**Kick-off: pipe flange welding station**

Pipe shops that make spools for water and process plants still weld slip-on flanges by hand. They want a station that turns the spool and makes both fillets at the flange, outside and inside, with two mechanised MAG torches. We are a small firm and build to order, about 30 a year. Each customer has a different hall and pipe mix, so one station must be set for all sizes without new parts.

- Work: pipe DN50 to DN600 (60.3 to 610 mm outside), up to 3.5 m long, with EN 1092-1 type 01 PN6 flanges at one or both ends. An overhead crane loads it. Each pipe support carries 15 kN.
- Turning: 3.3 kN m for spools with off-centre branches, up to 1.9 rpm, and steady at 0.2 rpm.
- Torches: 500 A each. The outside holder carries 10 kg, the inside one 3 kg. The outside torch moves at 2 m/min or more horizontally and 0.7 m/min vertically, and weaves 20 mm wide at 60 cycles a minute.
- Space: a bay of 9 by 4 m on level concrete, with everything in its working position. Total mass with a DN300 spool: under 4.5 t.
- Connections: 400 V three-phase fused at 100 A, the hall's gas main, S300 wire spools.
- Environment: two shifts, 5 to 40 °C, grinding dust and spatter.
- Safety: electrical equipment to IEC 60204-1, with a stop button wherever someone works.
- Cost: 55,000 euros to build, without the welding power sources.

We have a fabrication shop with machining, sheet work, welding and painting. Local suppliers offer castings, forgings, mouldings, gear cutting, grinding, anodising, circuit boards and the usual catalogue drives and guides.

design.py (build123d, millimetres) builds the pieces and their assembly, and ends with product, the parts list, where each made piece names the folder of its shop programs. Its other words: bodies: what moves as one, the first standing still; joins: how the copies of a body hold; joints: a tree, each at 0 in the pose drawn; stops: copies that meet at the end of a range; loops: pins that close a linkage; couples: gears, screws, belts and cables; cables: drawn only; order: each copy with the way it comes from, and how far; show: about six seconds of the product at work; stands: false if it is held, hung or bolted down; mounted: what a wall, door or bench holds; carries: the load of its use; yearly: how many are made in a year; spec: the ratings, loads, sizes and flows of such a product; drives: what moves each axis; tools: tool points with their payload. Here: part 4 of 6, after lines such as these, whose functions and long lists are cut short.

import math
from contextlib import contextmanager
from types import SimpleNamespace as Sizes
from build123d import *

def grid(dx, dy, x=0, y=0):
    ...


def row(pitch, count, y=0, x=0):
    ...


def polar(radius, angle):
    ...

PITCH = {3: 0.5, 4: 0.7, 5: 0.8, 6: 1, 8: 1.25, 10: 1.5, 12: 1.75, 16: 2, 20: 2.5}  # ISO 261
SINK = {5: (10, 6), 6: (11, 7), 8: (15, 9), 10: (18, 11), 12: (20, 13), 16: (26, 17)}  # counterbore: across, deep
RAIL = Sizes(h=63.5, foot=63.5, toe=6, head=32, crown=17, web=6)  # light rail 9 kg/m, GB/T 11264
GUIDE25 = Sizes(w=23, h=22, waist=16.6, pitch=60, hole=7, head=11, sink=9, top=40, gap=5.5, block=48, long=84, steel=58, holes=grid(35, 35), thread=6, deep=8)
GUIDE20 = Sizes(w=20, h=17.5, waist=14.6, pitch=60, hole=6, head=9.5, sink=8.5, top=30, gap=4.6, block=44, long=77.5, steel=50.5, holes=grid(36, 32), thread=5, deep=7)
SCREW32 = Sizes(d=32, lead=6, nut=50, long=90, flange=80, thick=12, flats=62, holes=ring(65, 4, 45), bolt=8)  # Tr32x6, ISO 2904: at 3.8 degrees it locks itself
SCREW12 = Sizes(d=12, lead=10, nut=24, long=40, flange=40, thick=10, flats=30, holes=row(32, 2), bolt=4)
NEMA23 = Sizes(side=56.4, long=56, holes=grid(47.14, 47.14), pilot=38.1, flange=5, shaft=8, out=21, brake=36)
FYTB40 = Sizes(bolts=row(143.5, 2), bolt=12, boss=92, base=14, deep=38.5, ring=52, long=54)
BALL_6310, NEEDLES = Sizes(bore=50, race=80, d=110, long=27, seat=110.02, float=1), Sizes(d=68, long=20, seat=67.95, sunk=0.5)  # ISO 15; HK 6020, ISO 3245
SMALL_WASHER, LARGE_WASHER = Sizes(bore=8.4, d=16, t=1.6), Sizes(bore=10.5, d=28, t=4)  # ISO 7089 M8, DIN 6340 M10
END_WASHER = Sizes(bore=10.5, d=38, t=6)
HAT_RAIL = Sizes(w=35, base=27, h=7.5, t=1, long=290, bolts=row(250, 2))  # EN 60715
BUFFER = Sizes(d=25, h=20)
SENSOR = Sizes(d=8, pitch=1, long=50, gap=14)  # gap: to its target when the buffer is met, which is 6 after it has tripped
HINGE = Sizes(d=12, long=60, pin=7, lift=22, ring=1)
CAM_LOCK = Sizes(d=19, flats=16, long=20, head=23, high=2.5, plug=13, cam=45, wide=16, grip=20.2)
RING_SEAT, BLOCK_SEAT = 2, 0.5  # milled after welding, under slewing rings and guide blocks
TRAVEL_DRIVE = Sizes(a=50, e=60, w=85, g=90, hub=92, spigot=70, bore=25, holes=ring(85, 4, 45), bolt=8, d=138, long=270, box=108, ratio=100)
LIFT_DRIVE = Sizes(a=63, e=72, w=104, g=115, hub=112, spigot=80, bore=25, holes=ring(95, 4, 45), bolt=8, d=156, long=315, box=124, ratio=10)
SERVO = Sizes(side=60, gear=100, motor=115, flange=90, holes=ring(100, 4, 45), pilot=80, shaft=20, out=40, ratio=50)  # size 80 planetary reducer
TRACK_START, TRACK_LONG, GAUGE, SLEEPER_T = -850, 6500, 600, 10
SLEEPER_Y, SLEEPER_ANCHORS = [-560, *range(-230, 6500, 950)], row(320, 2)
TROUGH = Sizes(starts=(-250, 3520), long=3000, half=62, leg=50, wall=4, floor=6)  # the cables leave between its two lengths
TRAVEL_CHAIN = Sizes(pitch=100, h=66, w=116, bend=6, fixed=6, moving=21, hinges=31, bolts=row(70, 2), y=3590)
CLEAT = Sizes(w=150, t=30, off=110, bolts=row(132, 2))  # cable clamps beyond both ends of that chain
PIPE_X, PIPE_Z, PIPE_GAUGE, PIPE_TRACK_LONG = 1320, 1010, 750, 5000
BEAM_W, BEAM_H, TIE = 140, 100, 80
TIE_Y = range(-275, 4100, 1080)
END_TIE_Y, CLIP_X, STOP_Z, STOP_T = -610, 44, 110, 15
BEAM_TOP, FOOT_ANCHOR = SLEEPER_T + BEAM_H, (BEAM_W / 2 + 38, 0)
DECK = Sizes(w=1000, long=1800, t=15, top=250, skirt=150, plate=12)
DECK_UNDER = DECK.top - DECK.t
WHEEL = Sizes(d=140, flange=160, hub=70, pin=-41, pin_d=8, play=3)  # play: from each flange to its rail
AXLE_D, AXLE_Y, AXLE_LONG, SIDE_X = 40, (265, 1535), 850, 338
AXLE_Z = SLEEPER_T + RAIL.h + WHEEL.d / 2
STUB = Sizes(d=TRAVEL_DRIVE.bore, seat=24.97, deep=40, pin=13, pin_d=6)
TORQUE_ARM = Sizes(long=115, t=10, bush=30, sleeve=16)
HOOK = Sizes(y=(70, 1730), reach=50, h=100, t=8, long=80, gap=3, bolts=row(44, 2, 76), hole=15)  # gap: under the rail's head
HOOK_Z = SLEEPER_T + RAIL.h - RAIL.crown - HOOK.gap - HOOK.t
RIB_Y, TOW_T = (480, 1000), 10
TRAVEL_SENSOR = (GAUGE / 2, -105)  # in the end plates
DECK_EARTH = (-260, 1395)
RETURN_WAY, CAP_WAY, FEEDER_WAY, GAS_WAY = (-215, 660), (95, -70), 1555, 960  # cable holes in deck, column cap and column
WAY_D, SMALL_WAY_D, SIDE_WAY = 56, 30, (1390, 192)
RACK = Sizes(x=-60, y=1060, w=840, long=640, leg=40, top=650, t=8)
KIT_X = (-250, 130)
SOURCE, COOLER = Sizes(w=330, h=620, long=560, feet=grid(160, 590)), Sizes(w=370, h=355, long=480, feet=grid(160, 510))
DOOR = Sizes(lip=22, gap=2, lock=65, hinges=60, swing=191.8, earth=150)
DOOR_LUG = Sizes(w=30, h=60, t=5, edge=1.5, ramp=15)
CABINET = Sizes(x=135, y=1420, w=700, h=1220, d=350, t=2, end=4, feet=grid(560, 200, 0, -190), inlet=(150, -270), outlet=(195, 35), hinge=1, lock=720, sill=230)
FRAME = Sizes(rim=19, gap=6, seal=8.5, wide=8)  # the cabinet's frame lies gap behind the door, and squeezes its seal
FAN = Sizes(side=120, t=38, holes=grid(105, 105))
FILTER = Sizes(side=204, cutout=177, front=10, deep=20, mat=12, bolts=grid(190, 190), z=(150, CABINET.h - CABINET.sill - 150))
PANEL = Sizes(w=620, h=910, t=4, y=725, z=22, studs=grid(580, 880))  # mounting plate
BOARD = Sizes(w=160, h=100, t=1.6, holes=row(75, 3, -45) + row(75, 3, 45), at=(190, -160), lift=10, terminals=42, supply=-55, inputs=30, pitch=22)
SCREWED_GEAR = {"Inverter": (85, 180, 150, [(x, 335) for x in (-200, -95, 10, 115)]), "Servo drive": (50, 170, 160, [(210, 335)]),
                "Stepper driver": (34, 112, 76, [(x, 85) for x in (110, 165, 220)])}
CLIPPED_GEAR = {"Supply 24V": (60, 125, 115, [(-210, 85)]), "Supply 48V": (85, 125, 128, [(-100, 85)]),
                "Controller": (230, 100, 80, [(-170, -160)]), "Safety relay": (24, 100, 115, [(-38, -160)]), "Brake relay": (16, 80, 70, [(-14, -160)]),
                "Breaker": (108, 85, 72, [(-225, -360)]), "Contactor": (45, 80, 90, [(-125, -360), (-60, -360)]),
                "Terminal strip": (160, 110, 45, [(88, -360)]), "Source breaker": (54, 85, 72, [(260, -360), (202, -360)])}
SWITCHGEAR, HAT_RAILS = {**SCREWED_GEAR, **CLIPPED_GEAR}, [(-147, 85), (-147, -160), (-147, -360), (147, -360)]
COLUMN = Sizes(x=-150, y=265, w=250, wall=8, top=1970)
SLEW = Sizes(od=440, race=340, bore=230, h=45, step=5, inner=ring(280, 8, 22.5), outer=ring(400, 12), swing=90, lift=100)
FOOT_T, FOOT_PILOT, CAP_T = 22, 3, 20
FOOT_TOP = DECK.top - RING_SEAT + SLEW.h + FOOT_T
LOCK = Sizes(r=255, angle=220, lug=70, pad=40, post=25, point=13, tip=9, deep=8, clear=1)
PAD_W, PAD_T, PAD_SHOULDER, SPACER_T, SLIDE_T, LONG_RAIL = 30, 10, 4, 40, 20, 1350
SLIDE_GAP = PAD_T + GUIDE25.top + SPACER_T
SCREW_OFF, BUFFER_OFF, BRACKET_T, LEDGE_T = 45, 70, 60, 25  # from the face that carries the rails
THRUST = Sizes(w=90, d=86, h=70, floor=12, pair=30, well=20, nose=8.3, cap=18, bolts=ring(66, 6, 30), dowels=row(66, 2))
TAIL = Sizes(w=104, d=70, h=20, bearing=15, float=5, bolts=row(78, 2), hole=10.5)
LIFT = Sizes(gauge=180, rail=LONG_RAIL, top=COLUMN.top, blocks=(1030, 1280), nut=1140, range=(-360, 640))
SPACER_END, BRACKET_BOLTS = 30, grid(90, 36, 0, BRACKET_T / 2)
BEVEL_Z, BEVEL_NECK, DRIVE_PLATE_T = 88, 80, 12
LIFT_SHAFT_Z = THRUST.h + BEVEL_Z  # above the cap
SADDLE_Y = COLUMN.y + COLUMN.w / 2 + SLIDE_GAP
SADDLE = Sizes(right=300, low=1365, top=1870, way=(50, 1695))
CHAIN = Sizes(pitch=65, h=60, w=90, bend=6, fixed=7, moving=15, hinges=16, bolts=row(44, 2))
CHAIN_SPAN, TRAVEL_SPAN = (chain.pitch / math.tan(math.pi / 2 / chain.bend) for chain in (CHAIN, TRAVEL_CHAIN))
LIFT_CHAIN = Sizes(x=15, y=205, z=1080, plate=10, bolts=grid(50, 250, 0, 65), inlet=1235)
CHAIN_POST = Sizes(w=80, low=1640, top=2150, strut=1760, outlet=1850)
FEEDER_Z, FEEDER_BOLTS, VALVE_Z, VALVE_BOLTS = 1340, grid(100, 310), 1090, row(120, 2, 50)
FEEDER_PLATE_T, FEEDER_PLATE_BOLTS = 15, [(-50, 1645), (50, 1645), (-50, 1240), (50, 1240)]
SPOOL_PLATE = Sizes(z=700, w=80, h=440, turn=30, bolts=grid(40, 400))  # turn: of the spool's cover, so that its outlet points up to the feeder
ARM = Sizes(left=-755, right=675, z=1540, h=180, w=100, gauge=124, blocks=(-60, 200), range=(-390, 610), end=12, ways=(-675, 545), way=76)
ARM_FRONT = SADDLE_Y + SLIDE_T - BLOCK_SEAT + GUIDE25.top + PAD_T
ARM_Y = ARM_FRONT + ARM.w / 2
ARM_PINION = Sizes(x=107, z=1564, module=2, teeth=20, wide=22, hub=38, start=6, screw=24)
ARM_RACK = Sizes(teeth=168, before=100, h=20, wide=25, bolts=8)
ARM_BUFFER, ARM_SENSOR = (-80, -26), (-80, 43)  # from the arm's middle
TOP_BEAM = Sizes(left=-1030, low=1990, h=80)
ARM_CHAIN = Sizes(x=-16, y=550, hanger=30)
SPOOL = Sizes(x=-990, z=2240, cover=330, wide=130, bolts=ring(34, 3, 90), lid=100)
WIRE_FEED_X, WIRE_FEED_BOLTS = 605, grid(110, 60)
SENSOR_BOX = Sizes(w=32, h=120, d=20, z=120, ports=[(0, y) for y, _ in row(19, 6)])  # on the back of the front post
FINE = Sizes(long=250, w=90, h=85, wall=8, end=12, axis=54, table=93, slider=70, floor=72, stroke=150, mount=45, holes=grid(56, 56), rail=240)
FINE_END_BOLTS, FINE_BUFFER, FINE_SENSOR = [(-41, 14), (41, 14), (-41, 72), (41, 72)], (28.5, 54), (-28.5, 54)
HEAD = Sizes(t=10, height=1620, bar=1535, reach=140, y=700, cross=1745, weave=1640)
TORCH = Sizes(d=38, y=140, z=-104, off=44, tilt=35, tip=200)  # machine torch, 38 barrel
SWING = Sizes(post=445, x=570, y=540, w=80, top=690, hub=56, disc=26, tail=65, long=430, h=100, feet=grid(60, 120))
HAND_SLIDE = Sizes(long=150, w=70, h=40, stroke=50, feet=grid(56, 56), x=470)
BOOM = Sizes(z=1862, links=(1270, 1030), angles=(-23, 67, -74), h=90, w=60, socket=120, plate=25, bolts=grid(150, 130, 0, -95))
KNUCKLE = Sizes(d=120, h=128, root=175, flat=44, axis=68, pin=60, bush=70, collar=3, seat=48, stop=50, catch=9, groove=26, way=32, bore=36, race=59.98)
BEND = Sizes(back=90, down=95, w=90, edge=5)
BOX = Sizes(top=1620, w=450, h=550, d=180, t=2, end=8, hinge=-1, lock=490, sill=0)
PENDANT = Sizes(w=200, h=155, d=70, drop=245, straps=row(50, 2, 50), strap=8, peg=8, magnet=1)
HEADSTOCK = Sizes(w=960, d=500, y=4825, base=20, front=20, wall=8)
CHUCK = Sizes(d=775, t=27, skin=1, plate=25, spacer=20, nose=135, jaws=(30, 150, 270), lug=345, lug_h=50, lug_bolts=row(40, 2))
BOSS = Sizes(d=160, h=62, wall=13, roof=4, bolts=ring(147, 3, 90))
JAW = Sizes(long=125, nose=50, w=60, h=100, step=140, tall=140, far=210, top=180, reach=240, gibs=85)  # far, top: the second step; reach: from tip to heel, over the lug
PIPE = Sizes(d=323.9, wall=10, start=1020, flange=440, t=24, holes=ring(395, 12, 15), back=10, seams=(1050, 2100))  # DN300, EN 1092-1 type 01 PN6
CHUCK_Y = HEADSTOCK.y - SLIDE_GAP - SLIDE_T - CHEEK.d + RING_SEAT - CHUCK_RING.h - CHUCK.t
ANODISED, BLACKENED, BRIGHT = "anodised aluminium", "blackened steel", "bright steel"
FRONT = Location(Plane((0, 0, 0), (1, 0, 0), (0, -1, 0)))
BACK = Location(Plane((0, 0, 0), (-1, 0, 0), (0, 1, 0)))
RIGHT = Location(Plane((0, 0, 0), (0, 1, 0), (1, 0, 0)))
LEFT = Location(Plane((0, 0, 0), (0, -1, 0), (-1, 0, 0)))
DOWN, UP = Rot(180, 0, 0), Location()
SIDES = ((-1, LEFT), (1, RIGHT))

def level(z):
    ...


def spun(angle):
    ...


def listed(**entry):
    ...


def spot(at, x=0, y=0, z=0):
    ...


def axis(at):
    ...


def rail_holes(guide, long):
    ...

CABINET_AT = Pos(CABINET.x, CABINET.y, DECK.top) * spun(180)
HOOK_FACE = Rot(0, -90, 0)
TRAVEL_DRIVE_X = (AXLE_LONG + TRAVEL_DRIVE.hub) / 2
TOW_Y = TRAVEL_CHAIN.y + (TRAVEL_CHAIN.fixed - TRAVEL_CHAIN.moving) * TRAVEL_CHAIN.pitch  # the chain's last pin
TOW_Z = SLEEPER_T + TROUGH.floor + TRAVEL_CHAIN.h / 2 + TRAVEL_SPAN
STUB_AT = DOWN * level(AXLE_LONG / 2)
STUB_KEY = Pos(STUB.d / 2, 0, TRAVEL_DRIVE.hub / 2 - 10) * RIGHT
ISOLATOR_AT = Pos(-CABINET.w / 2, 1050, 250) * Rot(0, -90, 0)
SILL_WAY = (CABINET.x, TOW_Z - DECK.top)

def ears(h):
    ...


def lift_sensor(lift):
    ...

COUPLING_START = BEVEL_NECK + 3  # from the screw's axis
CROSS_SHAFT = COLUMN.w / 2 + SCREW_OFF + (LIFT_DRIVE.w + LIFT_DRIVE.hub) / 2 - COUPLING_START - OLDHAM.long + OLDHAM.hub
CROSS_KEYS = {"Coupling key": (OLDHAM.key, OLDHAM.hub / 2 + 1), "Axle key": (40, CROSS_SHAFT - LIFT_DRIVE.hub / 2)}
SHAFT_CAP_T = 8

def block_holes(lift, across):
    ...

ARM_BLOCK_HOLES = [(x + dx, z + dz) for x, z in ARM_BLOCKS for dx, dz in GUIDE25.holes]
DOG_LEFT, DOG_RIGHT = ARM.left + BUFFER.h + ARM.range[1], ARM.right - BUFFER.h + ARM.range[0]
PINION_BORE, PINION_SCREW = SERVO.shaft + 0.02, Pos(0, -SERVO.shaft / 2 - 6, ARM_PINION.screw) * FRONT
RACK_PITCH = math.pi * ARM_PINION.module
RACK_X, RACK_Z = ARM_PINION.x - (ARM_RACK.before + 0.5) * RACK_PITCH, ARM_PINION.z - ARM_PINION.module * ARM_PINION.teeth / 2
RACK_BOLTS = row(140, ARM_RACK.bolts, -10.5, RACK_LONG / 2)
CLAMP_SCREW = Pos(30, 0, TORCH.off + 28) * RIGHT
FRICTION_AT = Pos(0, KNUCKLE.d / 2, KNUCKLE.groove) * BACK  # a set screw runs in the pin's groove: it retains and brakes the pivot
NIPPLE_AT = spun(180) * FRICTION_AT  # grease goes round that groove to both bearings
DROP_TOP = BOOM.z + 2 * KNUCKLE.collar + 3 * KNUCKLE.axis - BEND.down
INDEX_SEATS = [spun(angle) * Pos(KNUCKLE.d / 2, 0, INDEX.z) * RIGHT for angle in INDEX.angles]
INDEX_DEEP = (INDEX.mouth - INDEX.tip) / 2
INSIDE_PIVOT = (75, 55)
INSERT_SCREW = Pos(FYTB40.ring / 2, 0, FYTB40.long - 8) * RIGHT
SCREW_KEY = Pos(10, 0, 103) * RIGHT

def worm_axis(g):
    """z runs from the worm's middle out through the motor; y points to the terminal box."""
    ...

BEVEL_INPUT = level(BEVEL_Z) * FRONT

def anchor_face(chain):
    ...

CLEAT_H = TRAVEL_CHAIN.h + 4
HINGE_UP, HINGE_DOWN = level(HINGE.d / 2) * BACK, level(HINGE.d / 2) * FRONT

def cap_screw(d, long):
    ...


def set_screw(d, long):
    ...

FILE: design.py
@listed(bought="ISO4762 M6x80", finish=BLACKENED)
def make_screw_m6x80():
    return cap_screw(6, 80)


@listed(bought="ISO4762 M8x16", finish=BLACKENED)
def make_screw_m8x16():
    return cap_screw(8, 16)


@listed(bought="ISO4762 M8x20", finish=BLACKENED)
def make_screw_m8x20():
    return cap_screw(8, 20)


@listed(bought="ISO4762 M8x25", finish=BLACKENED)
def make_screw_m8x25():
    return cap_screw(8, 25)


@listed(bought="ISO4762 M8x40", finish=BLACKENED)
def make_screw_m8x40():
    return cap_screw(8, 40)


@listed(bought="ISO4762 M8x50", finish=BLACKENED)
def make_screw_m8x50():
    return cap_screw(8, 50)


@listed(bought="ISO4762 M8x100", finish=BLACKENED)
def make_screw_m8x100():
    return cap_screw(8, 100)


@listed(bought="ISO4762 M10x25", finish=BLACKENED)
def make_screw_m10x25():
    return cap_screw(10, 25)


@listed(bought="ISO4762 M10x30", finish=BLACKENED)
def make_screw_m10x30():
    return cap_screw(10, 30)


@listed(bought="ISO4762 M10x65", finish=BLACKENED)
def make_screw_m10x65():
    return cap_screw(10, 65)


@listed(bought="ISO4762 M12x30", finish=BLACKENED)
def make_screw_m12x30():
    return cap_screw(12, 30)


@listed(bought="ISO4762 M12x40", finish=BLACKENED)
def make_screw_m12x40():
    return cap_screw(12, 40)


@listed(bought="ISO4762 M12x45", finish=BLACKENED)
def make_screw_m12x45():
    return cap_screw(12, 45)


@listed(bought="ISO4762 M16x45", finish=BLACKENED)
def make_screw_m16x45():
    return cap_screw(16, 45)


@listed(bought="ISO4762 M16x50", finish=BLACKENED)
def make_screw_m16x50():
    return cap_screw(16, 50)


@listed(bought="ISO4762 M16x55", finish=BLACKENED)
def make_screw_m16x55():
    return cap_screw(16, 55)


@listed(bought="ISO4026 M6x6", finish=BLACKENED)
def make_set_screw_m6x6():
    return set_screw(6, 6)


@listed(bought="ISO4026 M8x10", finish=BLACKENED)
def make_set_screw_m8x10():
    return set_screw(8, 10)


@listed(bought="ISO4026 M10x30", finish=BLACKENED)
def make_set_screw_m10x30():
    return set_screw(10, 30)


# ================================================================ placing: each copy gets its place, its body, its joins and its step in the order
# Screws and set screws go in with medium thread locker. Keys (P9), bearings' inner rings (k5) and spring pins are tight by their tolerance, and are drawn at their nominal size
PLACES, BODIES, JOINS, STEPS, MOUNTED = {}, {"frame": []}, [], [[]], []
JOINTS, STOPS, LOOPS, COUPLES, DRIVES, STUDS = [], [], [], [], [], {}
ROOM = 400


def copy(piece, body, at, **joins):
    PLACES.setdefault(piece, []).append(at)
    name = f"{piece}-{len(PLACES[piece])}"
    BODIES.setdefault(body, []).append(name)
    JOINS.extend([name, other, how] for how, others in joins.items() for other in ([others] if isinstance(others, str) else others))
    return name


def step(names, way, travel=ROOM, **more):
    """way: a turn whose z points to where the copies come from, or a list of straight moves."""
    STEPS[-1].append({"put": list(names), **({"path": way} if isinstance(way, list) else {"from": axis(way), "travel": travel}), **more})
    return names


def put(piece, body, at, way=None, travel=ROOM, **joins):
    return step([copy(piece, body, at, **joins)], way or at, travel)[0]


def screws(piece, body, face, points=((0, 0),), out=(), **more):
    """out: further moves, for screws that come in from the side."""
    travel = int(piece.rpartition("x")[2]) + (2 if out else 15)
    return step([copy(piece, body, face * Pos(x, y)) for x, y in points], [shift(face, z=travel), *out] if out else face, travel, **more)


@contextmanager
def group(name, way, travel=ROOM):
    STEPS.append([])
    yield
    steps = STEPS.pop()
    STEPS[-1].append({"group": name, "steps": steps})
    step(["@" + name], way, travel)


def shift(at, x=0, y=0, z=0):
    return [round(b - a, 3) for a, b in zip(spot(at), spot(at, x, y, z))]


def joint(name, kind, on, moves, at, limits=None, stops=(), **more):
    JOINTS.append({"name": name, "type": kind, "on": on, "moves": moves, "at": spot(at), "axis": axis(at), **({"range": list(limits)} if limits else {}), **more})
    STOPS.extend({"joint": name, "at": end, "between": list(pair)} for end, pair in zip(limits or (), stops))


def spindle(body, on, at, drive, ratio, between, **more):
    """A body that turns all round, geared to another joint."""
    joint(body, "hinge", on, body, at)
    COUPLES.append({"follows": body, "drive": drive, **({"ratio": ratio} if ratio else {}), "between": list(between), **more})


def hand_screw(lead, body, on, at, stroke):
    joint(body, "hinge", on, body, at, [-360 * mm / lead.lead for mm in reversed(stroke)])

def fed_by(lead, slide, screw, between, **more):
    COUPLES.append({"follows": slide, "drive": screw, "ratio": -lead.lead / 360, "between": list(between), **more})


def driven(name, by, rated, peak, speed, brake=False):
    DRIVES.append({"joint": name, "by": list(by), "rated": rated, "peak": peak, "speed": speed, "brake": brake})


def fit_gearmotor(name, g, on, output, at, way, travel=ROOM):
    motor, rotor = at * worm_axis(g) * level(g.g), f"{name.lower()} rotor"
    parts = step([copy(f"{name} gearbox", on, at), copy(f"{name} worm wheel", output, at), copy(f"{name} motor", on, motor), copy(f"{name} rotor", rotor, motor)], way, travel)
    spindle(rotor, on, motor, output, g.ratio, (parts[3], parts[1]), unit=True)
    return parts[2:]


def fit_bearing(size, on, turning, at, way, housing=(), shaft=()):
    return step([copy(f"Outer {size}", on, at, press=housing), copy(f"Inner {size}", turning, at, press=shaft)], way, 200)


def earth(name, body, at, wall, way=None):
    STUDS[name] = put("Earth stud", body, at, way, 100, weld=wall)


def fit_anchors(piece, points):
    MOUNTED.extend(step([copy(piece, "frame", Pos(x, y)) for x, y in points], UP))


def fit_end_stops(x, z, long, rail, bond):
    buffers = []
    for end in (Pos(x, TRACK_START, z) * BACK, Pos(x, TRACK_START + long, z) * FRONT):
        stop = put("End stop", "frame", end * level(-STOP_T), UP, 200, weld=rail)
        buffers.append(put("Buffer", "frame", end * Pos(0, STOP_Z), travel=40))
    if bond:
        earth(rail, "frame", end * Pos(0, RAIL.h, -STOP_T) * DOWN, stop)
    return buffers


def fit_switch(body, face, wall, target):
    """face: the side of the wall that looks at the target; target: how far off that is when it meets its buffer."""
    put("Limit switch", body, face * level(target - SENSOR.gap), face * DOWN, 45)
    put("Switch nut", body, face * DOWN * level(wall), travel=45)


def fit_guide(piece, g, long, on, moving, at, blocks, block_piece, screw):
    """A profile rail with its blocks; the blocks are pushed aside for the screws that they cover."""
    with group(f"{piece} {len(PLACES.get(piece, [])) + 1}", at, 150):
        put(piece, on, at)
        names = [put(block_piece, moving, at * Pos(x, 0), at * RIGHT, long + 100) for x in sorted(blocks)]
    covered = [p for p in rail_holes(g, long) if any(abs(p[0] - x) < g.long / 2 + g.head for x in blocks)]
    screws(screw, on, at * level(g.h - g.sink), [p for p in rail_holes(g, long) if p not in covered])
    for point in covered:
        x, name = min(zip(sorted(blocks), names), key=lambda b: abs(b[0] - point[0]))
        screws(screw, on, at * level(g.h - g.sink), [point], aside={name: shift(at, math.copysign(60, x - point[0]))})
    return names


def fit_wheelset(body, on, at, piece, gauge, seat):
    """An axle with its wheels and bearing units. seat: how far out the units lie; negative where they face inward."""
    units = [at * Pos(s * seat, 0) * side for s, side in SIDES]

    def fit_units():
        for unit in units:
            step([copy("Axle bearing", on, unit), copy("Axle insert", body, unit)], unit if seat > 0 else unit * DOWN, 200)
            screws("Set screw M8x10", body, unit * INSERT_SCREW * level(4))

    with group(body, DOWN):
        shaft = put(piece, body, at * RIGHT)
        if seat < 0:
            fit_units()
        for s, side in SIDES:
            hub = at * Pos(s * gauge / 2, 0) * side
            wheel = put("Wheel", body, hub, travel=200)
            put("Wheel pin", body, hub * level(WHEEL.pin) * BACK, travel=120, press=[wheel, shaft])
        if seat > 0:
            fit_units()
    for unit in units:
        screws("Screw M12x30", on, unit * level(FYTB40.base), FYTB40.bolts)
    return wheel


def fit_travel_drive():
    """The gearmotor goes on the axle's end, outside the track, and comes off with the carriage on its wheels."""
    on, body, line = "carriage", "drive axle", Pos(0, AXLE_Y[1], AXLE_Z) * RIGHT
    stub_at, box = line * STUB_AT, line * level(-TRAVEL_DRIVE_X)
    stub = put("Drive stub", body, stub_at, press="Drive axle-1")
    put("Stub pin", body, stub_at * level(-STUB.pin) * BACK, DOWN, 100, press=[stub, "Drive axle-1"])
    put("Axle key", body, stub_at * STUB_KEY, travel=30, press=stub)
    arm_at = box * level(TRAVEL_DRIVE.w / 2)
    eye = arm_at * Pos(TORQUE_ARM.long, 0, (TORQUE_ARM.t - TORQUE_ARM.sleeve) / 2)
    with group("travel drive", LEFT):
        motor = fit_gearmotor("Travel", TRAVEL_DRIVE, on, body, box, RIGHT)
        arm = put("Torque plate", on, arm_at)
        screws("Bolt M8x25", on, arm_at * level(TORQUE_ARM.t), TRAVEL_DRIVE.holes)
        step([copy("Torque bush", on, arm_at * Pos(TORQUE_ARM.long, 0), press=arm), copy("Torque sleeve", on, eye)], RIGHT)
    screws("Screw M10x30", on, eye * DOWN)
    put("End washer", body, stub_at * level(TRAVEL_DRIVE.hub))
    screws("Bolt M10x25", body, stub_at * level(TRAVEL_DRIVE.hub + END_WASHER.t))
    return motor


def fit_chain(name, fixed, moving, at, chain=CHAIN, kind="Chain"):
    """A drag chain from its fixed anchor."""
    count, before, link = chain.fixed + chain.bend - 1 + chain.moving, fixed, None
    for k in range(count):
        angle = 180 / chain.bend * (chain.fixed <= k < chain.fixed + chain.bend)
        at, end = at * spun(angle), k in (0, count - 1)
        body = fixed if k == 0 else f"{name} {k}" if k < chain.hinges else moving
        link = copy(f"{kind} anchor" if end else f"{kind} link", body, at, linked=[link] * (k > chain.hinges))
        STEPS[-1].append({"put": [link], "in_place": "opened"})
        if end:
            screws("Screw M6x12", body, at * anchor_face(chain), chain.bolts)
        if 0 < k < chain.hinges:
            joint(body, "hinge", before, body, at, (-angle, 36 - angle), limp=True)
        if k == chain.hinges:
            LOOPS.append({"between": [before, body], "at": spot(at), "axis": axis(at)})
        at, before = at * Pos(chain.pitch, 0), body


CHAIN_RETURN = (CHAIN.moving - CHAIN.fixed - 0.5) * CHAIN.pitch  # from the fixed anchor's pin back to the moving anchor's screws


def weld_lift_ways(lift, name, pad, body, face, wall):
    put(f"{name} ledge", body, face * level(lift.top - lift.rail - LEDGE_T), face * BACK, weld=wall)
    for x, _ in row(lift.gauge, 2):
        put(pad, body, face * Pos(x, 0, lift.top - lift.rail / 2) * BACK * spun(90), weld=wall)


def fit_lift_screw(lift, name, guide, on, moving, face):
    """Rails, buffers, limit switches and the hanging lead screw of a lift. face: its y points out of the wall that carries them."""
    turning, low, middle = f"{name.lower()} screw", lift.top - lift.rail, lift.top - lift.rail / 2
    line = face * Pos(0, SCREW_OFF)
    shoulder, nut_at = line * level(lift.top + CAP_T + THRUST.floor), line * level(lift.nut)
    for x, _ in row(lift.gauge, 2):
        fit_guide(guide, GUIDE25, lift.rail, on, moving, face * Pos(x, PAD_T, middle) * BACK * spun(90), [z - middle for z in lift.blocks], "Guide block", "Screw M6x20")
    buffers = []
    for z, way, wall in ((low, UP, LEDGE_T), (lift.top, DOWN, CAP_T)):
        buffers.append([put("Buffer", on, face * Pos(x, y, z) * way, travel=40) for x, y in row(lift.gauge, 2, BUFFER_OFF)][0])
        fit_switch(on, face * Pos(*lift_sensor(lift), z) * way, wall, BUFFER.h)
    with group(turning, [[0, 0, 50], shift(face, y=150), [0, 0, 1700]]):
        screw, nut, safety = step([copy(f"{name} screw", turning, shoulder), copy(f"{name} nut", moving, nut_at), copy(f"{name} safety nut", moving, nut_at)], UP)
        put("Nut bracket", moving, nut_at, travel=1100)
        screws("Screw M8x25", moving, nut_at * level(-SCREW32.thick) * DOWN, SCREW32.holes)
    housing_at, tail_at = line * level(lift.top + CAP_T), line * level(low - LEDGE_T - TAIL.h)
    with group(f"{turning} housing", UP):
        housing = put("Thrust housing", on, housing_at)
        step([copy("Dowel", on, housing_at * Pos(x, y, -10), press=housing) for x, y in THRUST.dowels], DOWN)
    fit_bearing(7205, on, turning, shoulder, UP, housing, screw)
    put("Lock nut", turning, shoulder * level(THRUST.pair), travel=120)
    put("Bearing cap", on, shoulder * level(THRUST.pair), travel=120)
    screws("Screw M6x20", on, shoulder * level(THRUST.pair + THRUST.cap), THRUST.bolts)
    put("Screw key", turning, shoulder * SCREW_KEY, travel=30, press=screw)
    with group(f"{turning} tail", [[0, 0, -40], shift(face, y=ROOM)]):
        fit_bearing(6205, on, turning, tail_at * level(TAIL.h - TAIL.bearing), UP, put("Tail housing", on, tail_at))
    step([copy("Washer M8", on, tail_at * Pos(x, y) * DOWN) for x, y in TAIL.bolts], DOWN, 40)
    screws("Screw M8x40", on, tail_at * DOWN * level(SMALL_WASHER.t), TAIL.bolts)
    spindle(turning, on, shoulder, name.lower(), -360 / SCREW32.lead, (screw, nut), unit=True)
    COUPLES.append({**COUPLES[-1], "between": [screw, safety]})  # the safety nut runs on the same thread
    return line * level(lift.top + CAP_T + THRUST.h), buffers


def screw_on_slide(lift, body, face):
    back = face * Pos(0, SLIDE_GAP + SLIDE_T) * BACK
    screws("Screw M6x60", body, back * level(-SINK[6][1]), block_holes(lift, (-lift.gauge / 2, lift.gauge / 2)))
    screws("Screw M12x30", body, back * Pos(0, lift.nut, -SINK[12][1]), BRACKET_BOLTS, [shift(back, z=ROOM)])


def fit_fine_slide(name, on, at, stepper="Stepper"):
    """One linear module, with its motor toward +x."""
    turning, line = f"{name} screw", at * level(FINE.axis)
    put("Slide body", on, at, travel=120)
    screws("Screw M5x16", on, at * level(FINE.wall), FINE.holes)
    rail, block = step([copy("Fine guide", on, at * level(FINE.wall)), copy("Fine block", name, at * level(FINE.wall))], at, 120)
    for way in (-1, 1):
        screws("Screw M5x16", on, at * level(FINE.wall + GUIDE20.h - GUIDE20.sink), [p for p in rail_holes(GUIDE20, FINE.rail) if p[0] * way > 0], aside={block: shift(at, -60 * way)})
    with group(name, at, 120):
        slider, nut_at = put("Slider", name, at), line * Pos(FINE.slider / 2, 0) * LEFT
        screw, nut = step([copy("Fine screw", turning, line * RIGHT), copy("Fine nut", name, nut_at)], at * RIGHT, 200)
        screws("Screw M4x16", name, line * RIGHT * level(FINE.slider / 2 + SCREW12.thick), SCREW12.holes)
    screws("Screw M5x40", name, at * level(FINE.floor), GUIDE20.holes)
    buffers = []
    for s, side in SIDES:
        end = at * Pos(s * FINE.long / 2, 0) * side
        with group(f"{name} end {s}", end, 60):
            wall = put("Slide end", on, end)
            fit_bearing(608, on, turning, end * Pos(0, FINE.axis), end * DOWN, wall, screw)
            buffers.append(put("Small buffer", on, end * Pos(*FINE_BUFFER) * DOWN, travel=30))
            if s < 0:
                fit_switch(on, end * Pos(*FINE_SENSOR) * DOWN, FINE.end, 15)
        screws("Screw M4x20", on, end * level(FINE.end), FINE_END_BOLTS)
    mount = line * RIGHT * level(FINE.long / 2 + FINE.end)
    coupling = put("Coupling", turning, mount * level(8), travel=40, clamp=screw)
    put("Motor mount", on, mount, travel=60)
    motor = step([copy(stepper, on, mount * level(FINE.mount)), copy(f"{stepper} rotor", turning, mount * level(FINE.mount), clamp=coupling)], mount, 40)
    screws("Screw M4x60", on, mount * level(FINE.mount + NEMA23.flange), NEMA23.holes)
    put("Slide cover", on, at * level(FINE.h), travel=40)
    screws("Screw M4x10", on, at * level(FINE.h + 2), row(FINE.long + FINE.end, 2))
    joint(name, "slide", on, name, line * RIGHT, (-FINE.stroke / 2, FINE.stroke / 2), [(slider, b) for b in buffers])
    spindle(turning, on, line * RIGHT, name, -360 / SCREW12.lead, (screw, nut), unit=True)
    driven(name, motor, 400, 670, 100 if name == "weave" else 10, stepper != "Stepper")  # 1.2 N m holding on a lead of 10


def fit_torch(piece, body, carrier, at, pivot, tilt, bolts):
    """The plate on a slide's table, with the swivelling clamp and its torch."""
    clamp_at = at * Pos(*pivot, HEAD.t) * spun(-tilt)
    torch_at = clamp_at * level(TORCH.off) * BACK
    with group(piece, at, 150):
        put(carrier, body, at)
        clamp = put("Torch clamp", body, clamp_at)
        screws("Screw M10x25", body, at * Pos(*pivot) * DOWN)
    screws("Screw M5x20", body, at * level(HEAD.t), bolts)
    put(piece, body, torch_at, travel=250, clamp=clamp)
    screws("Screw M8x50", body, clamp_at * CLAMP_SCREW)
    return torch_at


def hinge_places(case, at, turn):
    """The barrels lie in the corner between the shell's side and the edge of the door's lip; turn: its z points away from the one that a half is welded to."""
    return [at * Pos(case.hinge * (case.w + HINGE.d) / 2, DOOR.lip + HINGE.d / 2 - case.d - case.t, z) * turn * level(-HINGE.d / 2) for z in (case.sill + DOOR.hinges, case.h - DOOR.hinges)]


def weld_case(name, case, body, at):
    face, inside = at * FRONT, case.hinge * (case.w / 2 - case.t)
    shell = put(f"{name} shell", body, face)
    earth(name, body, at * Pos(inside, 70 - case.d, case.sill + DOOR.earth) * dict(SIDES)[-case.hinge], shell, face)
    floor = put(f"{name} floor", body, at, face, weld=shell)
    roof = put(f"{name} roof", body, at * level(case.h - case.end), face, weld=shell)
    put("Door lug", body, face * Pos(case.hinge * DOOR_LUG.w / 2 - inside, case.lock, case.d + case.t - CAM_LOCK.grip + DOOR_LUG.t) * DOWN, face, weld=shell)
    for hinge in hinge_places(case, at, dict(SIDES)[case.hinge]):
        put("Lower hinge half", body, hinge, travel=60, weld=shell)
        put("Hinge ring", body, hinge, [[0, 0, 30], shift(hinge, z=60)])
    return shell, floor, roof


def fit_filters(body, door_at, leaf):
    """The fan draws air in through the lower filter, which keeps the sealed cabinet above the shop's pressure."""
    put("Door seal", body, door_at * level(CABINET.t), glue=leaf)
    for at in (door_at * Pos(0, z) for z in FILTER.z):
        put("Filter frame", body, at, at * DOWN)
        screws("Screw M4x10", body, at * level(CABINET.t), FILTER.bolts)
        put("Filter mat", body, at, at * DOWN)
        put("Filter grille", body, at, at * DOWN)
    fan_at = door_at * Pos(0, FILTER.z[0], FILTER.deep)
    put("Cabinet fan", body, fan_at)
    put("Fan guard", body, fan_at * level(FAN.t))
    screws("Screw M4x50", body, fan_at * level(FAN.t + 2), FAN.holes)


def hang_door(name, case, on, at, **after):
    body, turning = f"{name.lower()} door", f"{name.lower()} lock"
    door_at, hinges = at * Pos(0, -case.d - case.t, case.sill + DOOR.gap) * BACK, hinge_places(case, at, BACK)
    lock_at = at * FRONT * Pos(case.hinge * (DOOR.lock - case.w / 2), case.lock, case.d + case.t) * spun(90 + 90 * case.hinge)
    with group(body, [[0, 0, 39], shift(lock_at, z=100)]):
        leaf = put(f"{name} door", body, door_at)
        for hinge in hinges:
            put("Upper hinge half", body, hinge, travel=60, weld=leaf)
        earth(f"{name} door", body, door_at * Pos(case.hinge * (70 - case.w / 2), DOOR.earth, case.t), leaf)
        put("Cam lock barrel", body, lock_at, travel=60)
        put("Cam lock nut", body, lock_at, door_at, 60)
        cam = put("Cam lock plug", turning, lock_at, door_at, 60)
        if case is CABINET:
            fit_filters(body, door_at, leaf)
    joint(body, "hinge", on, body, hinges[0] * (HINGE_UP if case.hinge > 0 else HINGE_DOWN), (0, DOOR.swing), [(leaf, f"{name} shell-1")] * 2,
          after={turning: 90, **after}, holds_by=[cam, f"Door lug-{len(PLACES['Door lug'])}"])
    joint(turning, "hinge", body, turning, lock_at, (0, 90))


def fit_button(piece, body, at, wall):
    put(piece, body, at, travel=90)
    put("Panel nut", body, at * DOWN * level(wall), travel=70)


def fit_head(body, at, pin):
    """Pin and stop pin go into a boom head after it is welded and painted."""
    head = f"Boom head-{len(PLACES['Boom head'])}"
    return put(pin, body, at, DOWN, press=head), put("Boom stop pin", body, at * Pos(-KNUCKLE.stop, 0, -KNUCKLE.collar - KNUCKLE.catch), DOWN, 150, press=head)


def fit_needles(body, at, cup, long):
    """Two bearings, one at each end of the journal, take the boom's moment, and the washer its weight."""
    for z in (long - NEEDLES.sunk - NEEDLES.long, NEEDLES.sunk):
        put("Needle bearing", body, at * level(z), UP, press=cup)
    put("Grease nipple", body, at * NIPPLE_AT, travel=30)
    put("Thrust washer", body, at * DOWN)


def fit_friction_screw(body, cup):
    return screws("Set screw M10x30", body, cup * FRICTION_AT * level(FRICTION_TIP + 30))[0]


FRICTION_TIP = (KNUCKLE.race - KNUCKLE.d) / 2 - 2.5
COLUMN_AT = Pos(COLUMN.x, COLUMN.y)
COLUMN_FACE, HEADSTOCK_FACE = COLUMN_AT * Pos(0, COLUMN.w / 2), Pos(PIPE_X, HEADSTOCK.y) * spun(180)
COLUMN_FRONT = COLUMN_AT * Pos(0, -COLUMN.w / 2) * FRONT
ROOT = COLUMN_AT * Pos(0, -COLUMN.w / 2 - BOOM.plate - KNUCKLE.flat, BOOM.z)
INNER = ROOT * spun(BOOM.angles[0]) * level(KNUCKLE.collar + KNUCKLE.axis)
ELBOW = INNER * Pos(BOOM.links[0], 0, KNUCKLE.axis)
OUTER = ELBOW * spun(BOOM.angles[1]) * level(KNUCKLE.collar + KNUCKLE.axis)
SWIVEL = OUTER * Pos(BOOM.links[1], 0, BOX.top - DROP_TOP - BEND.down) * spun(BOOM.angles[2])
BOX_AT = SWIVEL * Pos(0, BOX.d / 2, -BOX.h)
PENDANT_AT = BOX_AT * Pos(0, -BOX.d / 2 - PENDANT.strap - PENDANT.magnet, -PENDANT.drop) * FRONT
PANEL_AT = CABINET_AT * FRONT * Pos(0, PANEL.y, PANEL.z + PANEL.t)
POST_X = LIFT_CHAIN.x + CHAIN_SPAN + (CHAIN.h - CHAIN_POST.w) / 2
ARM_CHAIN_Z = TOP_BEAM.low - ARM_CHAIN.hanger - CHAIN.h / 2 - CHAIN_SPAN
CHUCK_AT = Pos(PIPE_X, CHUCK_Y, PIPE_Z) * FRONT
JAW_HEEL = PIPE.flange / 2 - JAW.step + JAW.nose + JAW.long
JAW_RANGE = (BOSS.d / 2 + JAW.long - JAW_HEEL, CHUCK.lug - JAW_HEEL)
JAWS = [f"jaw {k + 1}" for k in range(len(CHUCK.jaws))]


def lay_tracks():
    sleepers = step([copy("Sleeper", "frame", Pos(0, y)) for y in SLEEPER_Y], UP)
    under = lambda start, long: [name for name, y in zip(sleepers, SLEEPER_Y) if start < y < start + long]
    fit_anchors("Track anchor", [(x, y) for y in SLEEPER_Y for x, _ in SLEEPER_ANCHORS])
    for x, _ in row(GAUGE, 2):
        put("Carriage rail", "frame", Pos(x, TRACK_START, SLEEPER_T) * BACK, UP, weld=under(TRACK_START, TRACK_LONG))
    for start in TROUGH.starts:
        for at in (Pos(-TROUGH.half, start, SLEEPER_T) * BACK, Pos(TROUGH.half, start + TROUGH.long, SLEEPER_T) * FRONT):
            put("Trough angle", "frame", at, UP, weld=under(start, TROUGH.long))
    put("Trough floor", "frame", Pos(0, TRAVEL_CHAIN.y, SLEEPER_T), weld=under(start, TROUGH.long))
    MOUNTED.extend(sleepers)
    beams = []
    for s, _ in SIDES:
        x = PIPE_X + s * PIPE_GAUGE / 2
        feet = step([copy("Track foot", "frame", Pos(x, y) * spun(90 - 90 * s)) for y in TIE_Y], UP)
        fit_anchors("Track anchor", [(x + s * FOOT_ANCHOR[0], y) for y in TIE_Y])
        beams.append(put("Track beam", "frame", Pos(x, TRACK_START, BEAM_TOP - BEAM_H / 2) * BACK, UP, weld=feet))
        MOUNTED.extend(feet)
    for y in (END_TIE_Y, *TIE_Y):
        put("Track tie", "frame", Pos(PIPE_X - (PIPE_GAUGE - BEAM_W) / 2, y, BEAM_TOP - 20 - TIE / 2) * RIGHT, UP, weld=beams)
    for x, _ in row(PIPE_GAUGE, 2, x=PIPE_X):
        rail = put("Trolley rail", "frame", Pos(x, TRACK_START, BEAM_TOP) * BACK, UP)
        clips = [(x + s * CLIP_X, y, s) for y in TIE_Y for s in (-1, 1)]
        step([copy("Rail clip", "frame", Pos(cx, y, BEAM_TOP) * spun(90 - 90 * s), clamp=rail) for cx, y, s in clips], UP)
        screws("Bolt M8x25", "frame", level(BEAM_TOP + 14), [c[:2] for c in clips])


def build_carriage():
    body = "carriage"
    with group(body, UP):
        deck = put("Deck", body, level(DECK_UNDER))
        faces = (Pos(0, DECK.plate, DECK.top) * FRONT, Pos(0, DECK.long - DECK.plate, DECK.top) * BACK)
        sides = [put("Deck side", body, Pos(s * SIDE_X, DECK.long / 2, AXLE_Z) * side, DOWN, weld=deck) for s, side in SIDES]
        put("Torque post", body, Pos(-SIDE_X - DECK.plate, AXLE_Y[1] + TORQUE_ARM.long, AXLE_Z) * LEFT, weld=sides[0])
        for y in RIB_Y:
            put("Deck rib", body, Pos(0, y, DECK_UNDER) * FRONT, DOWN, weld=[deck, *sides])
        ends = [put("Deck end", body, face, weld=deck) for face in faces]
        cheeks = [put("Tow cheek", body, Pos(x - TOW_T / 2, DECK.long) * RIGHT, BACK, weld=ends[1]) for x, _ in row(CLEAT.w + 10 + TOW_T, 2)]
        put("Tow plate", body, Pos(0, TOW_Y, TOW_Z + TRAVEL_CHAIN.h / 2), weld=cheeks)
        for angle, s in ((LOCK.angle, 1), (LOCK.angle - SLEW.swing, -1)):
            at = COLUMN_AT * spun(angle) * Pos(LOCK.r, 0, DECK.top)
            put("Lock pad", body, at, weld=deck)
            put("Slew stop", body, at * Pos(0, s * (LOCK.lug + LOCK.post) / 2), weld=deck)
        legs = [put("Rack leg", body, Pos(x, y, DECK.top), weld=deck) for x, y in grid(RACK.w - RACK.leg, RACK.long - RACK.leg, RACK.x, RACK.y)]
        rails = [put("Rack rail", body, Pos(RACK.x - RACK.w / 2 + RACK.leg, RACK.y + s * (RACK.long - 20) / 2, RACK.top - RACK.t - 15) * RIGHT, UP, weld=legs[s > 0::2]) for s in (-1, 1)]
        put("Rack shelf", body, Pos(RACK.x, RACK.y, RACK.top - RACK.t), weld=legs + rails)
        earth("Deck", body, Pos(*DECK_EARTH, DECK.top), deck)
        for face in faces:
            fit_switch(body, face * Pos(*TRAVEL_SENSOR, DECK.plate), DECK.plate, BUFFER.h)
        put("Trailing grommet", body, faces[1] * Pos(0, -DECK.skirt / 2, DECK.plate), press=ends[1])
        put("Sleeve grommet", body, Pos(*RETURN_WAY, DECK.top), press=deck)
        put("Sleeve grommet", body, Pos(-SIDE_X - DECK.plate, *SIDE_WAY) * LEFT, press=sides[0])
        for y, piece in zip(AXLE_Y, ("Idle axle", "Drive axle")):
            wheel = fit_wheelset(piece.lower(), body, Pos(0, y, AXLE_Z), piece, GAUGE, SIDE_X + DECK.plate)
            spindle(piece.lower(), body, Pos(0, y, AXLE_Z) * LEFT, "travel", None, (wheel, "Carriage rail-2"), friction=True)
        motor = fit_travel_drive()
    for (s, side), turn in zip(SIDES, (FRONT, BACK)):
        for hook in (Pos(s * (SIDE_X + DECK.plate + HOOK.t), y, HOOK_Z) * turn for y in HOOK.y):
            put("Rail hook", body, hook, side, 200)
            step([copy("Large washer", body, hook * HOOK_FACE * Pos(x, y)) for x, y in HOOK.bolts], side, 200)
            screws("Bolt M10x25", body, hook * HOOK_FACE * level(LARGE_WASHER.t), HOOK.bolts)
    trough_at = Pos(0, TRAVEL_CHAIN.y, SLEEPER_T + TROUGH.floor)
    fit_chain("travel chain", "frame", body, trough_at * level(TRAVEL_CHAIN.h / 2) * RIGHT, TRAVEL_CHAIN, "Travel")
    for on, at in (("frame", trough_at * Pos(0, -CLEAT.off)), (body, Pos(0, TOW_Y - CLEAT.off, TOW_Z + TRAVEL_CHAIN.h / 2) * DOWN)):
        put("Cable clamp", on, at, travel=100)
        screws("Screw M6x80", on, at * level(CLEAT_H), CLEAT.bolts)
    buffers = [fit_end_stops(x, SLEEPER_T, TRACK_LONG, f"Carriage rail-{k + 1}", x > 0) for k, (x, _) in enumerate(row(GAUGE, 2))]
    joint("travel", "slide", "frame", body, Pos(0, DECK.long / 2, SLEEPER_T + RAIL.h) * BACK, (TRACK_START + BUFFER.h, TRACK_START + TRACK_LONG - BUFFER.h - DECK.long), zip(ends, buffers[0]),
          after={"inside arm": -90, "fine height": FINE.stroke / 2})
    driven("travel", motor, 780, 1300, 100, True)  # 55 N m at 14 rpm on wheels of 140


def build_column():
    body, ring_at, foot_at = "column", COLUMN_AT * level(DECK.top - RING_SEAT), COLUMN_AT * level(FOOT_TOP)
    step([copy("Slew inner", "carriage", ring_at), copy("Slew outer", body, ring_at)], UP)
    screws("Screw M12x40", "carriage", ring_at * level(SLEW.h - SLEW.step - SINK[12][1]), SLEW.inner)
    plate_at = COLUMN_AT * Pos(0, DRIVE_PLATE_T, COLUMN.top + CAP_T) * FRONT
    with group(body, UP):
        foot = put("Column foot", body, foot_at * level(-FOOT_T))
        tube = put("Column tube", body, foot_at, weld=foot)
        for angle in range(0, 360, 90):
            put("Gusset", body, foot_at * spun(angle) * Pos(COLUMN.w / 2, 6) * FRONT, spun(angle) * RIGHT, weld=[foot, tube])
        put("Boom backing", body, COLUMN_FRONT * Pos(0, BOOM.z, -COLUMN.wall - 12), UP, weld=tube)
        cap = put("Column cap", body, COLUMN_AT * level(COLUMN.top), weld=tube)
        put("Drive plate", body, plate_at, UP, weld=cap)
        weld_lift_ways(LIFT, "Lift", "Rail pad", body, COLUMN_FACE, tube)
        for at, wall in ((COLUMN_FRONT * Pos(0, GAS_WAY), tube), (COLUMN_FRONT * Pos(0, FEEDER_WAY), tube), (COLUMN_AT * Pos(*CAP_WAY, COLUMN.top + CAP_T), cap)):
            put("Small sleeve grommet", body, at, press=wall)
    for x, y in SLEW.outer:
        screws("Screw M16x45", body, foot_at, [(x, y)], [[round(x), round(y), 0], [0, 0, 2000]])
    lock_at = COLUMN_AT * Pos(*polar(LOCK.r, LOCK.angle), DECK.top + LOCK.pad + LOCK.clear - LOCK.deep)
    lock = put("Slew lock", "slew lock", lock_at, travel=80)
    joint("slew", "hinge", "carriage", body, ring_at * level(SLEW.h / 2), (-SLEW.swing, 0), [(foot, "Slew stop-2"), (foot, "Slew stop-1")],
          after={"slew lock": 5 * 360, "lift": SLEW.lift}, holds_by=[lock, "Lock pad-1"])  # the arm is raised first, so that its tail passes over the power sources
    joint("slew lock", "screw", body, "slew lock", lock_at, (0, 17 * 360), pitch=PITCH[16], comes_out=True)
    top, buffers = fit_lift_screw(LIFT, "Lift", "Long guide", body, "saddle", COLUMN_FACE)
    _, driver, follower = step([copy("Bevel housing", body, top), copy("Bevel input", "cross shaft", top * BEVEL_INPUT), copy("Bevel output", "lift screw", top * level(BEVEL_Z) * DOWN)], UP)
    screws("Screw M8x100", body, top * level(-THRUST.h - CAP_T) * DOWN, LIFT_DRIVE.holes)
    spindle("cross shaft", body, top * BEVEL_INPUT, "lift screw", 1, (driver, follower), unit=True)
    coupling = put("Lift coupling", "cross shaft", top * BEVEL_INPUT * level(COUPLING_START), clamp=driver)
    box = plate_at * Pos(0, LIFT_SHAFT_Z, DRIVE_PLATE_T + LIFT_DRIVE.w / 2)
    motor = fit_gearmotor("Lift", LIFT_DRIVE, body, "cross shaft", box, FRONT)
    for s, _ in SIDES:
        screws("Bolt M8x25", body, plate_at * Pos(0, LIFT_SHAFT_Z) * DOWN, [p for p in LIFT_DRIVE.holes if p[0] * s > 0], [[s * 20, 0, 0], [0, 0, ROOM]])
    shaft_at = box * level(LIFT_DRIVE.hub / 2 - CROSS_SHAFT)
    with group("cross shaft", FRONT):
        shaft = put("Cross shaft", "cross shaft", shaft_at, clamp=coupling)
        for key, (_, z) in CROSS_KEYS.items():
            put(key, "cross shaft", shaft_at * Pos(LIFT_DRIVE.bore / 2, 0, z) * RIGHT, travel=30, press=shaft)
    put("Shaft cap", body, box * level(LIFT_DRIVE.w / 2))
    screws("Screw M8x20", body, box * level(LIFT_DRIVE.w / 2 + SHAFT_CAP_T), LIFT_DRIVE.holes)
    joint("lift", "slide", body, "saddle", COLUMN_FACE * Pos(0, SCREW_OFF, LIFT.nut), LIFT.range, [("Lift spacer-1", b) for b in buffers])
    driven("lift", motor, 12000, 24000, 14, True)  # 41 N m at 140 rpm on a lead of 6, at 35 % efficiency; the inverter's torque limit is set to what the thrust bearings bear


def build_arm():
    body, tail_at, nose_at = "arm", Pos(ARM.left, ARM_Y, ARM.z) * RIGHT, Pos(ARM.right, ARM_Y, ARM.z) * RIGHT
    middle, top = (ARM.left + ARM.right) / 2, ARM.z + ARM.h / 2
    pads = [Pos(middle, ARM_FRONT, z) * FRONT for z, _ in row(ARM.gauge, 2, x=ARM.z)]
    with group("arm", BACK):
        tube = put("Arm tube", body, tail_at)
        for at in pads:
            put("Rail pad", body, at, weld=tube)
        posts = [put("Front post", body, Pos(ARM.right - ARM.w / 2, ARM_Y, top), weld=tube), put("Rear post", body, Pos(ARM.left + 25, ARM_Y + 25, top), weld=tube)]
        put("Arm tail", body, tail_at * level(-ARM.end), LEFT, weld=tube)
        put("Head plate", body, nose_at, weld=[tube, posts[0]])
        beam = put("Top beam", body, Pos(TOP_BEAM.left, ARM_Y, TOP_BEAM.low + TOP_BEAM.h / 2) * RIGHT, UP, weld=posts)
        put("Chain hanger", body, Pos(ARM_CHAIN.x + CHAIN_RETURN, ARM_CHAIN.y, TOP_BEAM.low - ARM_CHAIN.hanger), FRONT, weld=beam)
        put("Spool bracket", body, Pos(SPOOL.x, ARM_FRONT + ARM.w + 10, SPOOL.z) * FRONT, BACK, weld=beam)
        for end, way in ((tail_at, UP), (nose_at, DOWN)):
            put("Buffer", body, end * Pos(*ARM_BUFFER) * way, travel=40)
            fit_switch(body, end * Pos(*ARM_SENSOR) * way, ARM.end, DOG_RIGHT + BUFFER.h - ARM.blocks[1] - GUIDE25.long / 2)
        for x in ARM.ways:
            put("Arm grommet", body, Pos(x, ARM_FRONT + ARM.w, ARM.z) * BACK)
        for at in pads:
            fit_guide("Long guide", GUIDE25, LONG_RAIL, body, "saddle", at * level(PAD_T), [x - middle for x in ARM.blocks], "Guide block", "Screw M6x20")
        rack_at = Pos(RACK_X, ARM_FRONT, RACK_Z) * FRONT
        put("Arm rack", body, rack_at)
        screws("Screw M5x30", body, rack_at * level(ARM_RACK.wide), RACK_BOLTS)
    count = len(PLACES["Buffer"])
    joint("reach", "slide", "saddle", body, Pos(ARM_PINION.x, ARM_FRONT - PAD_T, ARM.z) * RIGHT, ARM.range, [("Arm dog-1", f"Buffer-{count - k}") for k in (0, 1)])


def build_saddle():
    body, back, servo = "saddle", SADDLE_Y + SLIDE_T, Pos(ARM_PINION.x, SADDLE_Y, ARM_PINION.z) * FRONT
    with group(body, BACK):
        saddle = put("Saddle plate", body, Pos(0, back) * FRONT)
        put("Arm dog", body, Pos(DOG_LEFT, back + 12.5, ARM.z + ARM_BUFFER[1] + 1) * RIGHT, BACK, weld=saddle)
        put("Chain shelf", body, Pos(ARM_CHAIN.x - CHAIN.pitch / 2, ARM_CHAIN.y, ARM_CHAIN_Z - CHAIN.h / 2 - 10), BACK, weld=saddle)
        strut = put("Chain strut", body, Pos(POST_X, SADDLE_Y, CHAIN_POST.strut) * FRONT, weld=saddle)
        post = put("Chain post", body, Pos(POST_X, LIFT_CHAIN.y, CHAIN_POST.low), FRONT, weld=strut)
        put("Chain tab", body, Pos(POST_X + CHAIN_POST.w / 2, LIFT_CHAIN.y, LIFT_CHAIN.z + CHAIN_RETURN) * RIGHT, weld=post)
        for x, _ in row(LIFT.gauge, 2, x=COLUMN.x):
            put("Lift spacer", body, Pos(x, SADDLE_Y, sum(LIFT.blocks) / 2) * FRONT, weld=saddle)
        put("Sleeve grommet", body, Pos(0, SADDLE_Y) * FRONT * Pos(*SADDLE.way), press=saddle)
        put("Post grommet", body, Pos(POST_X, LIFT_CHAIN.y + CHAIN_POST.w / 2, CHAIN_POST.outlet) * BACK, [[0, 30, 0], [0, 0, ROOM]])
        motor_at = servo * level(SERVO.gear)
        _, output, stator, rotor, _ = step([copy("Arm reducer", body, servo), copy("Arm output", "arm pinion", servo), copy("Arm motor", body, motor_at), copy("Arm rotor", "arm rotor", motor_at),
                                            copy("Arm encoder", body, motor_at * level(SERVO.motor - 25))], FRONT)
        screws("Screw M6x20", body, servo * level(8), SERVO.holes)
        pinion_at = Pos(ARM_PINION.x, SADDLE_Y + ARM_PINION.start, ARM_PINION.z) * BACK * spun(90)
        pinion = put("Arm pinion", "arm pinion", pinion_at)
        screws("Set screw M6x6", "arm pinion", pinion_at * PINION_SCREW)
        build_arm()
        screws("Screw M6x20", body, Pos(0, SADDLE_Y + SINK[6][1]) * FRONT, ARM_BLOCK_HOLES)
    screw_on_slide(LIFT, body, COLUMN_FACE)
    spindle("arm pinion", body, servo, "reach", 360 / (RACK_PITCH * ARM_PINION.teeth), (pinion, "Arm rack-1"))
    spindle("arm rotor", body, motor_at, "arm pinion", SERVO.ratio, (rotor, output), unit=True)
    driven("reach", (stator, rotor), 1000, 2000, 120)  # 60 rpm on a pinion of 40; the servo drive's torque limit is set to what the rack and the reducer's shaft bear
    plate_at = Pos(COLUMN.x + COLUMN.w / 2, LIFT_CHAIN.y, LIFT_CHAIN.z) * RIGHT
    with group("chain bracket", RIGHT):
        chain_plate = put("Chain plate", "column", plate_at)
        put("Chain duct", "column", Pos(LIFT_CHAIN.x, LIFT_CHAIN.y, LIFT_CHAIN.z + CHAIN.h / 2 + 2), RIGHT, weld=chain_plate)
    screws("Screw M8x20", "column", plate_at * level(LIFT_CHAIN.plate), LIFT_CHAIN.bolts, [[0, -ROOM, 0]])
    put("Sleeve grommet", "column", plate_at * Pos(0, LIFT_CHAIN.inlet - LIFT_CHAIN.z, LIFT_CHAIN.plate), press=chain_plate)
    fit_chain("lift chain", "column", body, Pos(LIFT_CHAIN.x, LIFT_CHAIN.y, LIFT_CHAIN.z) * FRONT * spun(-90))
    fit_chain("arm chain", body, "arm", Pos(ARM_CHAIN.x, ARM_CHAIN.y, ARM_CHAIN_Z) * BACK)

def build_head():
    spool_at, feeder_at = Pos(SPOOL.x, ARM_FRONT + ARM.w, SPOOL.z) * FRONT, Pos(WIRE_FEED_X, ARM_Y, TOP_BEAM.low + TOP_BEAM.h)
    put("Spool cover", "arm", spool_at)
    screws("Screw M6x25", "arm", spool_at * level(-10) * Rot(0, 180, 0), SPOOL.bolts)
    put("Wire spool", "arm", spool_at * level(15))
    put("Spool lid", "arm", spool_at)
    put("Wire feeder", "arm", feeder_at)
    screws("Screw M6x16", "arm", feeder_at * level(10), WIRE_FEED_BOLTS)
    sensors_at = Pos(ARM.right - ARM.w / 2, ARM_FRONT + ARM.w, ARM.z + ARM.h / 2 + SENSOR_BOX.z) * BACK
    put("Sensor box", "arm", sensors_at, travel=100)
    screws("Screw M4x8", "arm", sensors_at * level(3), ears(SENSOR_BOX.h))
    at = Pos(ARM.right + ARM.end, ARM_Y, HEAD.height) * RIGHT
    fit_fine_slide("fine height", "arm", at * spun(90), "Braked stepper")
    foot_at, bar_at = at * level(FINE.table), at * Pos(0, HEAD.bar - HEAD.height, FINE.table + HEAD.t)
    with group("outrigger", RIGHT):
        foot = put("Outrigger foot", "fine height", foot_at)
        bar = put("Outrigger bar", "fine height", bar_at, weld=foot)
        put("Outrigger plate", "fine height", bar_at * level(HEAD.reach), weld=bar)
    screws("Screw M5x20", "fine height", foot_at * level(HEAD.t), FINE.holes)
    at = bar_at * Pos(HEAD.y - ARM_Y, HEAD.cross - HEAD.bar, HEAD.reach + HEAD.t)
    fit_fine_slide("fine cross", "fine height", at * spun(180))
    put("Drop plate", "fine cross", at * level(FINE.table))
    screws("Screw M5x20", "fine cross", at * level(FINE.table + HEAD.t), FINE.holes)
    at = at * Pos(0, HEAD.weave - HEAD.cross, FINE.table + HEAD.t)
    fit_fine_slide("weave", "fine cross", at * spun(180))
    return fit_torch("Torch", "weave", "Torch plate", at * level(FINE.table), (TORCH.y, TORCH.z), TORCH.tilt, FINE.holes)


def build_welding_kit():
    for x, (_, side) in zip(KIT_X, SIDES):
        for piece, kit, z, way in (("Cooler", COOLER, DECK.top, [[0, 0, 12], shift(side, z=600)]), ("Power source", SOURCE, RACK.top, UP)):
            put(piece, "carriage", Pos(x, RACK.y, z), way, 1100)
            for s in (-1, 1):
                screws("Bolt M8x12", "carriage", Pos(x, RACK.y, z + 4), kit.feet[s > 0::2], [[0, 15 * s, 0], shift(side, z=600)])
    with group("cabinet", UP):
        shell, floor, roof = weld_case("Cabinet", CABINET, "carriage", CABINET_AT)
        for x, y in PANEL.studs:
            put("Panel boss", "carriage", PANEL_AT * Pos(x, y, CABINET.t - PANEL.z - PANEL.t), weld=shell)
        frame_at = CABINET_AT * FRONT * level(CABINET.d - FRAME.gap)
        frame = put("Cabinet frame", "carriage", frame_at * level(-CABINET.t), weld=[shell, floor, roof])
    screws("Screw M8x16", "carriage", CABINET_AT * level(CABINET.end), CABINET.feet, [[0, 0, ROOM], [0, ROOM, 0]])
    put("Grommet", "carriage", CABINET_AT * Pos(*CABINET.inlet, CABINET.end), [[0, 0, ROOM], [0, ROOM, 0]], press=floor)
    put("Sill grommet", "carriage", frame_at * Pos(*SILL_WAY), [[0, 30, 0], [0, 0, ROOM]], press=frame)
    put("Small grommet", "carriage", CABINET_AT * FRONT * Pos(*CABINET.outlet, CABINET.t), press=shell)
    with group("switchgear", PANEL_AT):
        put("Mounting plate", "carriage", PANEL_AT * level(-PANEL.t))
        for piece, (_, h, _, places) in SCREWED_GEAR.items():
            step([copy(piece, "carriage", PANEL_AT * Pos(x, y)) for x, y in places], PANEL_AT)
            screws("Screw M4x8", "carriage", PANEL_AT * level(3), [(x, y + dy) for x, y in places for _, dy in ears(h)])
        rails = {place: put("Hat rail", "carriage", PANEL_AT * Pos(*place)) for place in HAT_RAILS}
        screws("Screw M4x8", "carriage", PANEL_AT * level(HAT_RAIL.t), [(x + dx, y) for x, y in HAT_RAILS for dx, _ in HAT_RAIL.bolts])
        for piece, (*_, places) in CLIPPED_GEAR.items():
            step([copy(piece, "carriage", PANEL_AT * Pos(*p), snap=rails[min(rails, key=lambda rail: math.dist(rail, p))]) for p in places], PANEL_AT)
        board_at = PANEL_AT * Pos(*BOARD.at)
        step([copy("Standoff", "carriage", board_at * Pos(x, y)) for x, y in BOARD.holes], PANEL_AT)
        put("Relay board", "carriage", board_at * level(BOARD.lift))
        screws("Screw M3x6", "carriage", board_at * level(BOARD.lift + BOARD.t), BOARD.holes)
    screws("Screw M6x12", "carriage", PANEL_AT, PANEL.studs)
    for piece, y in (("Main switch", 0), ("Stop button", -120)):
        fit_button(piece, "carriage", CABINET_AT * FRONT * ISOLATOR_AT * Pos(0, y), CABINET.t)
    block_at = CABINET_AT * FRONT * ISOLATOR_AT
    put("Main switch block", "carriage", block_at, [shift(block_at, z=-40), [0, ROOM, 0]])
    hang_door("Cabinet", CABINET, "carriage", CABINET_AT)


def build_inside_torch():
    put("Feeder plate", "column", COLUMN_FRONT)
    screws("Screw M8x16", "column", COLUMN_FRONT * level(FEEDER_PLATE_T - SINK[8][1]), FEEDER_PLATE_BOLTS)
    for piece, z, bolts in (("Gas block", VALVE_Z, VALVE_BOLTS), ("Inside feeder", FEEDER_Z, FEEDER_BOLTS)):
        put(piece, "column", COLUMN_FRONT * Pos(0, z, FEEDER_PLATE_T))
        screws("Screw M6x12", "column", COLUMN_FRONT * Pos(0, z, FEEDER_PLATE_T + 4), bolts)
    spool_at = COLUMN_AT * Pos(-COLUMN.w / 2, 0, SPOOL_PLATE.z) * LEFT
    cover_at = spool_at * level(FEEDER_PLATE_T) * spun(SPOOL_PLATE.turn)
    with group("inside spool", LEFT):
        put("Spool plate", "column", spool_at)
        put("Spool cover", "column", cover_at)
        screws("Screw M6x25", "column", cover_at * level(SINK[6][1] - FEEDER_PLATE_T) * Rot(0, 180, 0), SPOOL.bolts)
    screws("Screw M8x16", "column", spool_at * level(FEEDER_PLATE_T - SINK[8][1]), SPOOL_PLATE.bolts)
    put("Wire spool", "column", cover_at * level(15))
    put("Spool lid", "column", cover_at)
    foot_at, pivot = Pos(SWING.post, SWING.y, DECK.top), Pos(SWING.x, SWING.y, SWING.top + SWING.hub)
    with group("swing post", RIGHT):
        foot = put("Swing foot", "carriage", foot_at)
        post = put("Swing post", "carriage", foot_at * level(15), weld=foot)
        bracket = put("Swing bracket", "carriage", Pos(SWING.post - SWING.w / 2, SWING.y, SWING.top - SWING.w / 2) * RIGHT, UP, weld=post)
        hub = put("Swing hub", "carriage", pivot * DOWN, UP, weld=bracket)
        put("Index lug", "carriage", pivot * RIGHT, BACK, weld=bracket)
        put("Pivot bush", "carriage", pivot, press=hub)
    screws("Bolt M10x25", "carriage", foot_at * level(15), SWING.feet)
    middle = pivot * level(KNUCKLE.collar + SWING.disc + SWING.h / 2)
    at = middle * Pos(HAND_SLIDE.x, SWING.w / 2) * FRONT
    with group("inside arm", UP, 100):
        pin = put("Swing pin", "inside arm", pivot * level(KNUCKLE.collar))
        arm = put("Swing arm", "inside arm", middle * Pos(-SWING.tail, 0) * RIGHT, UP, weld=pin)
        put("Swing plate", "inside arm", at * level(-10), BACK, weld=arm)
        stop = put("Stop pin", "inside arm", pivot * Pos(-KNUCKLE.stop, 0, -KNUCKLE.catch), DOWN, press=pin)
    fit_friction_screw("carriage", pivot * DOWN)
    knob_at = pivot * level(KNUCKLE.collar) * INDEX_SEATS[0] * level(-INDEX_DEEP)
    knob = put("Index knob", "index knob", knob_at, travel=50)
    joint("inside arm", "hinge", "carriage", "inside arm", pivot, (-90, 0), [(stop, hub)] * 2, after={"index knob": 3 * 360}, holds_by=[knob, pin])
    joint("index knob", "screw", "carriage", "index knob", knob_at, (0, 24 * 360), pitch=PITCH[10], comes_out=True)
    on = "inside arm"
    for name, turn in (("inside cross", 0), ("inside height", 90)):
        slide_at = at * spun(turn)
        base, table = step([copy("Hand slide", on, slide_at), copy("Hand table", name, slide_at)], at)
        for way in (-1, 1):
            screws("Screw M5x16", on, slide_at * level(14 - SINK[5][1]), [p for p in HAND_SLIDE.feet if p[0] * way > 0], aside={table: shift(slide_at, -24 * way)})
        joint(name, "slide", on, name, slide_at * level(19) * RIGHT, (-HAND_SLIDE.stroke / 2, HAND_SLIDE.stroke / 2), [(table, base)] * 2, holds_by=[base, table])
        at, on = at * level(HAND_SLIDE.h), name
    return fit_torch("Inside torch", on, "Inside plate", at, INSIDE_PIVOT, 50, HAND_SLIDE.feet)
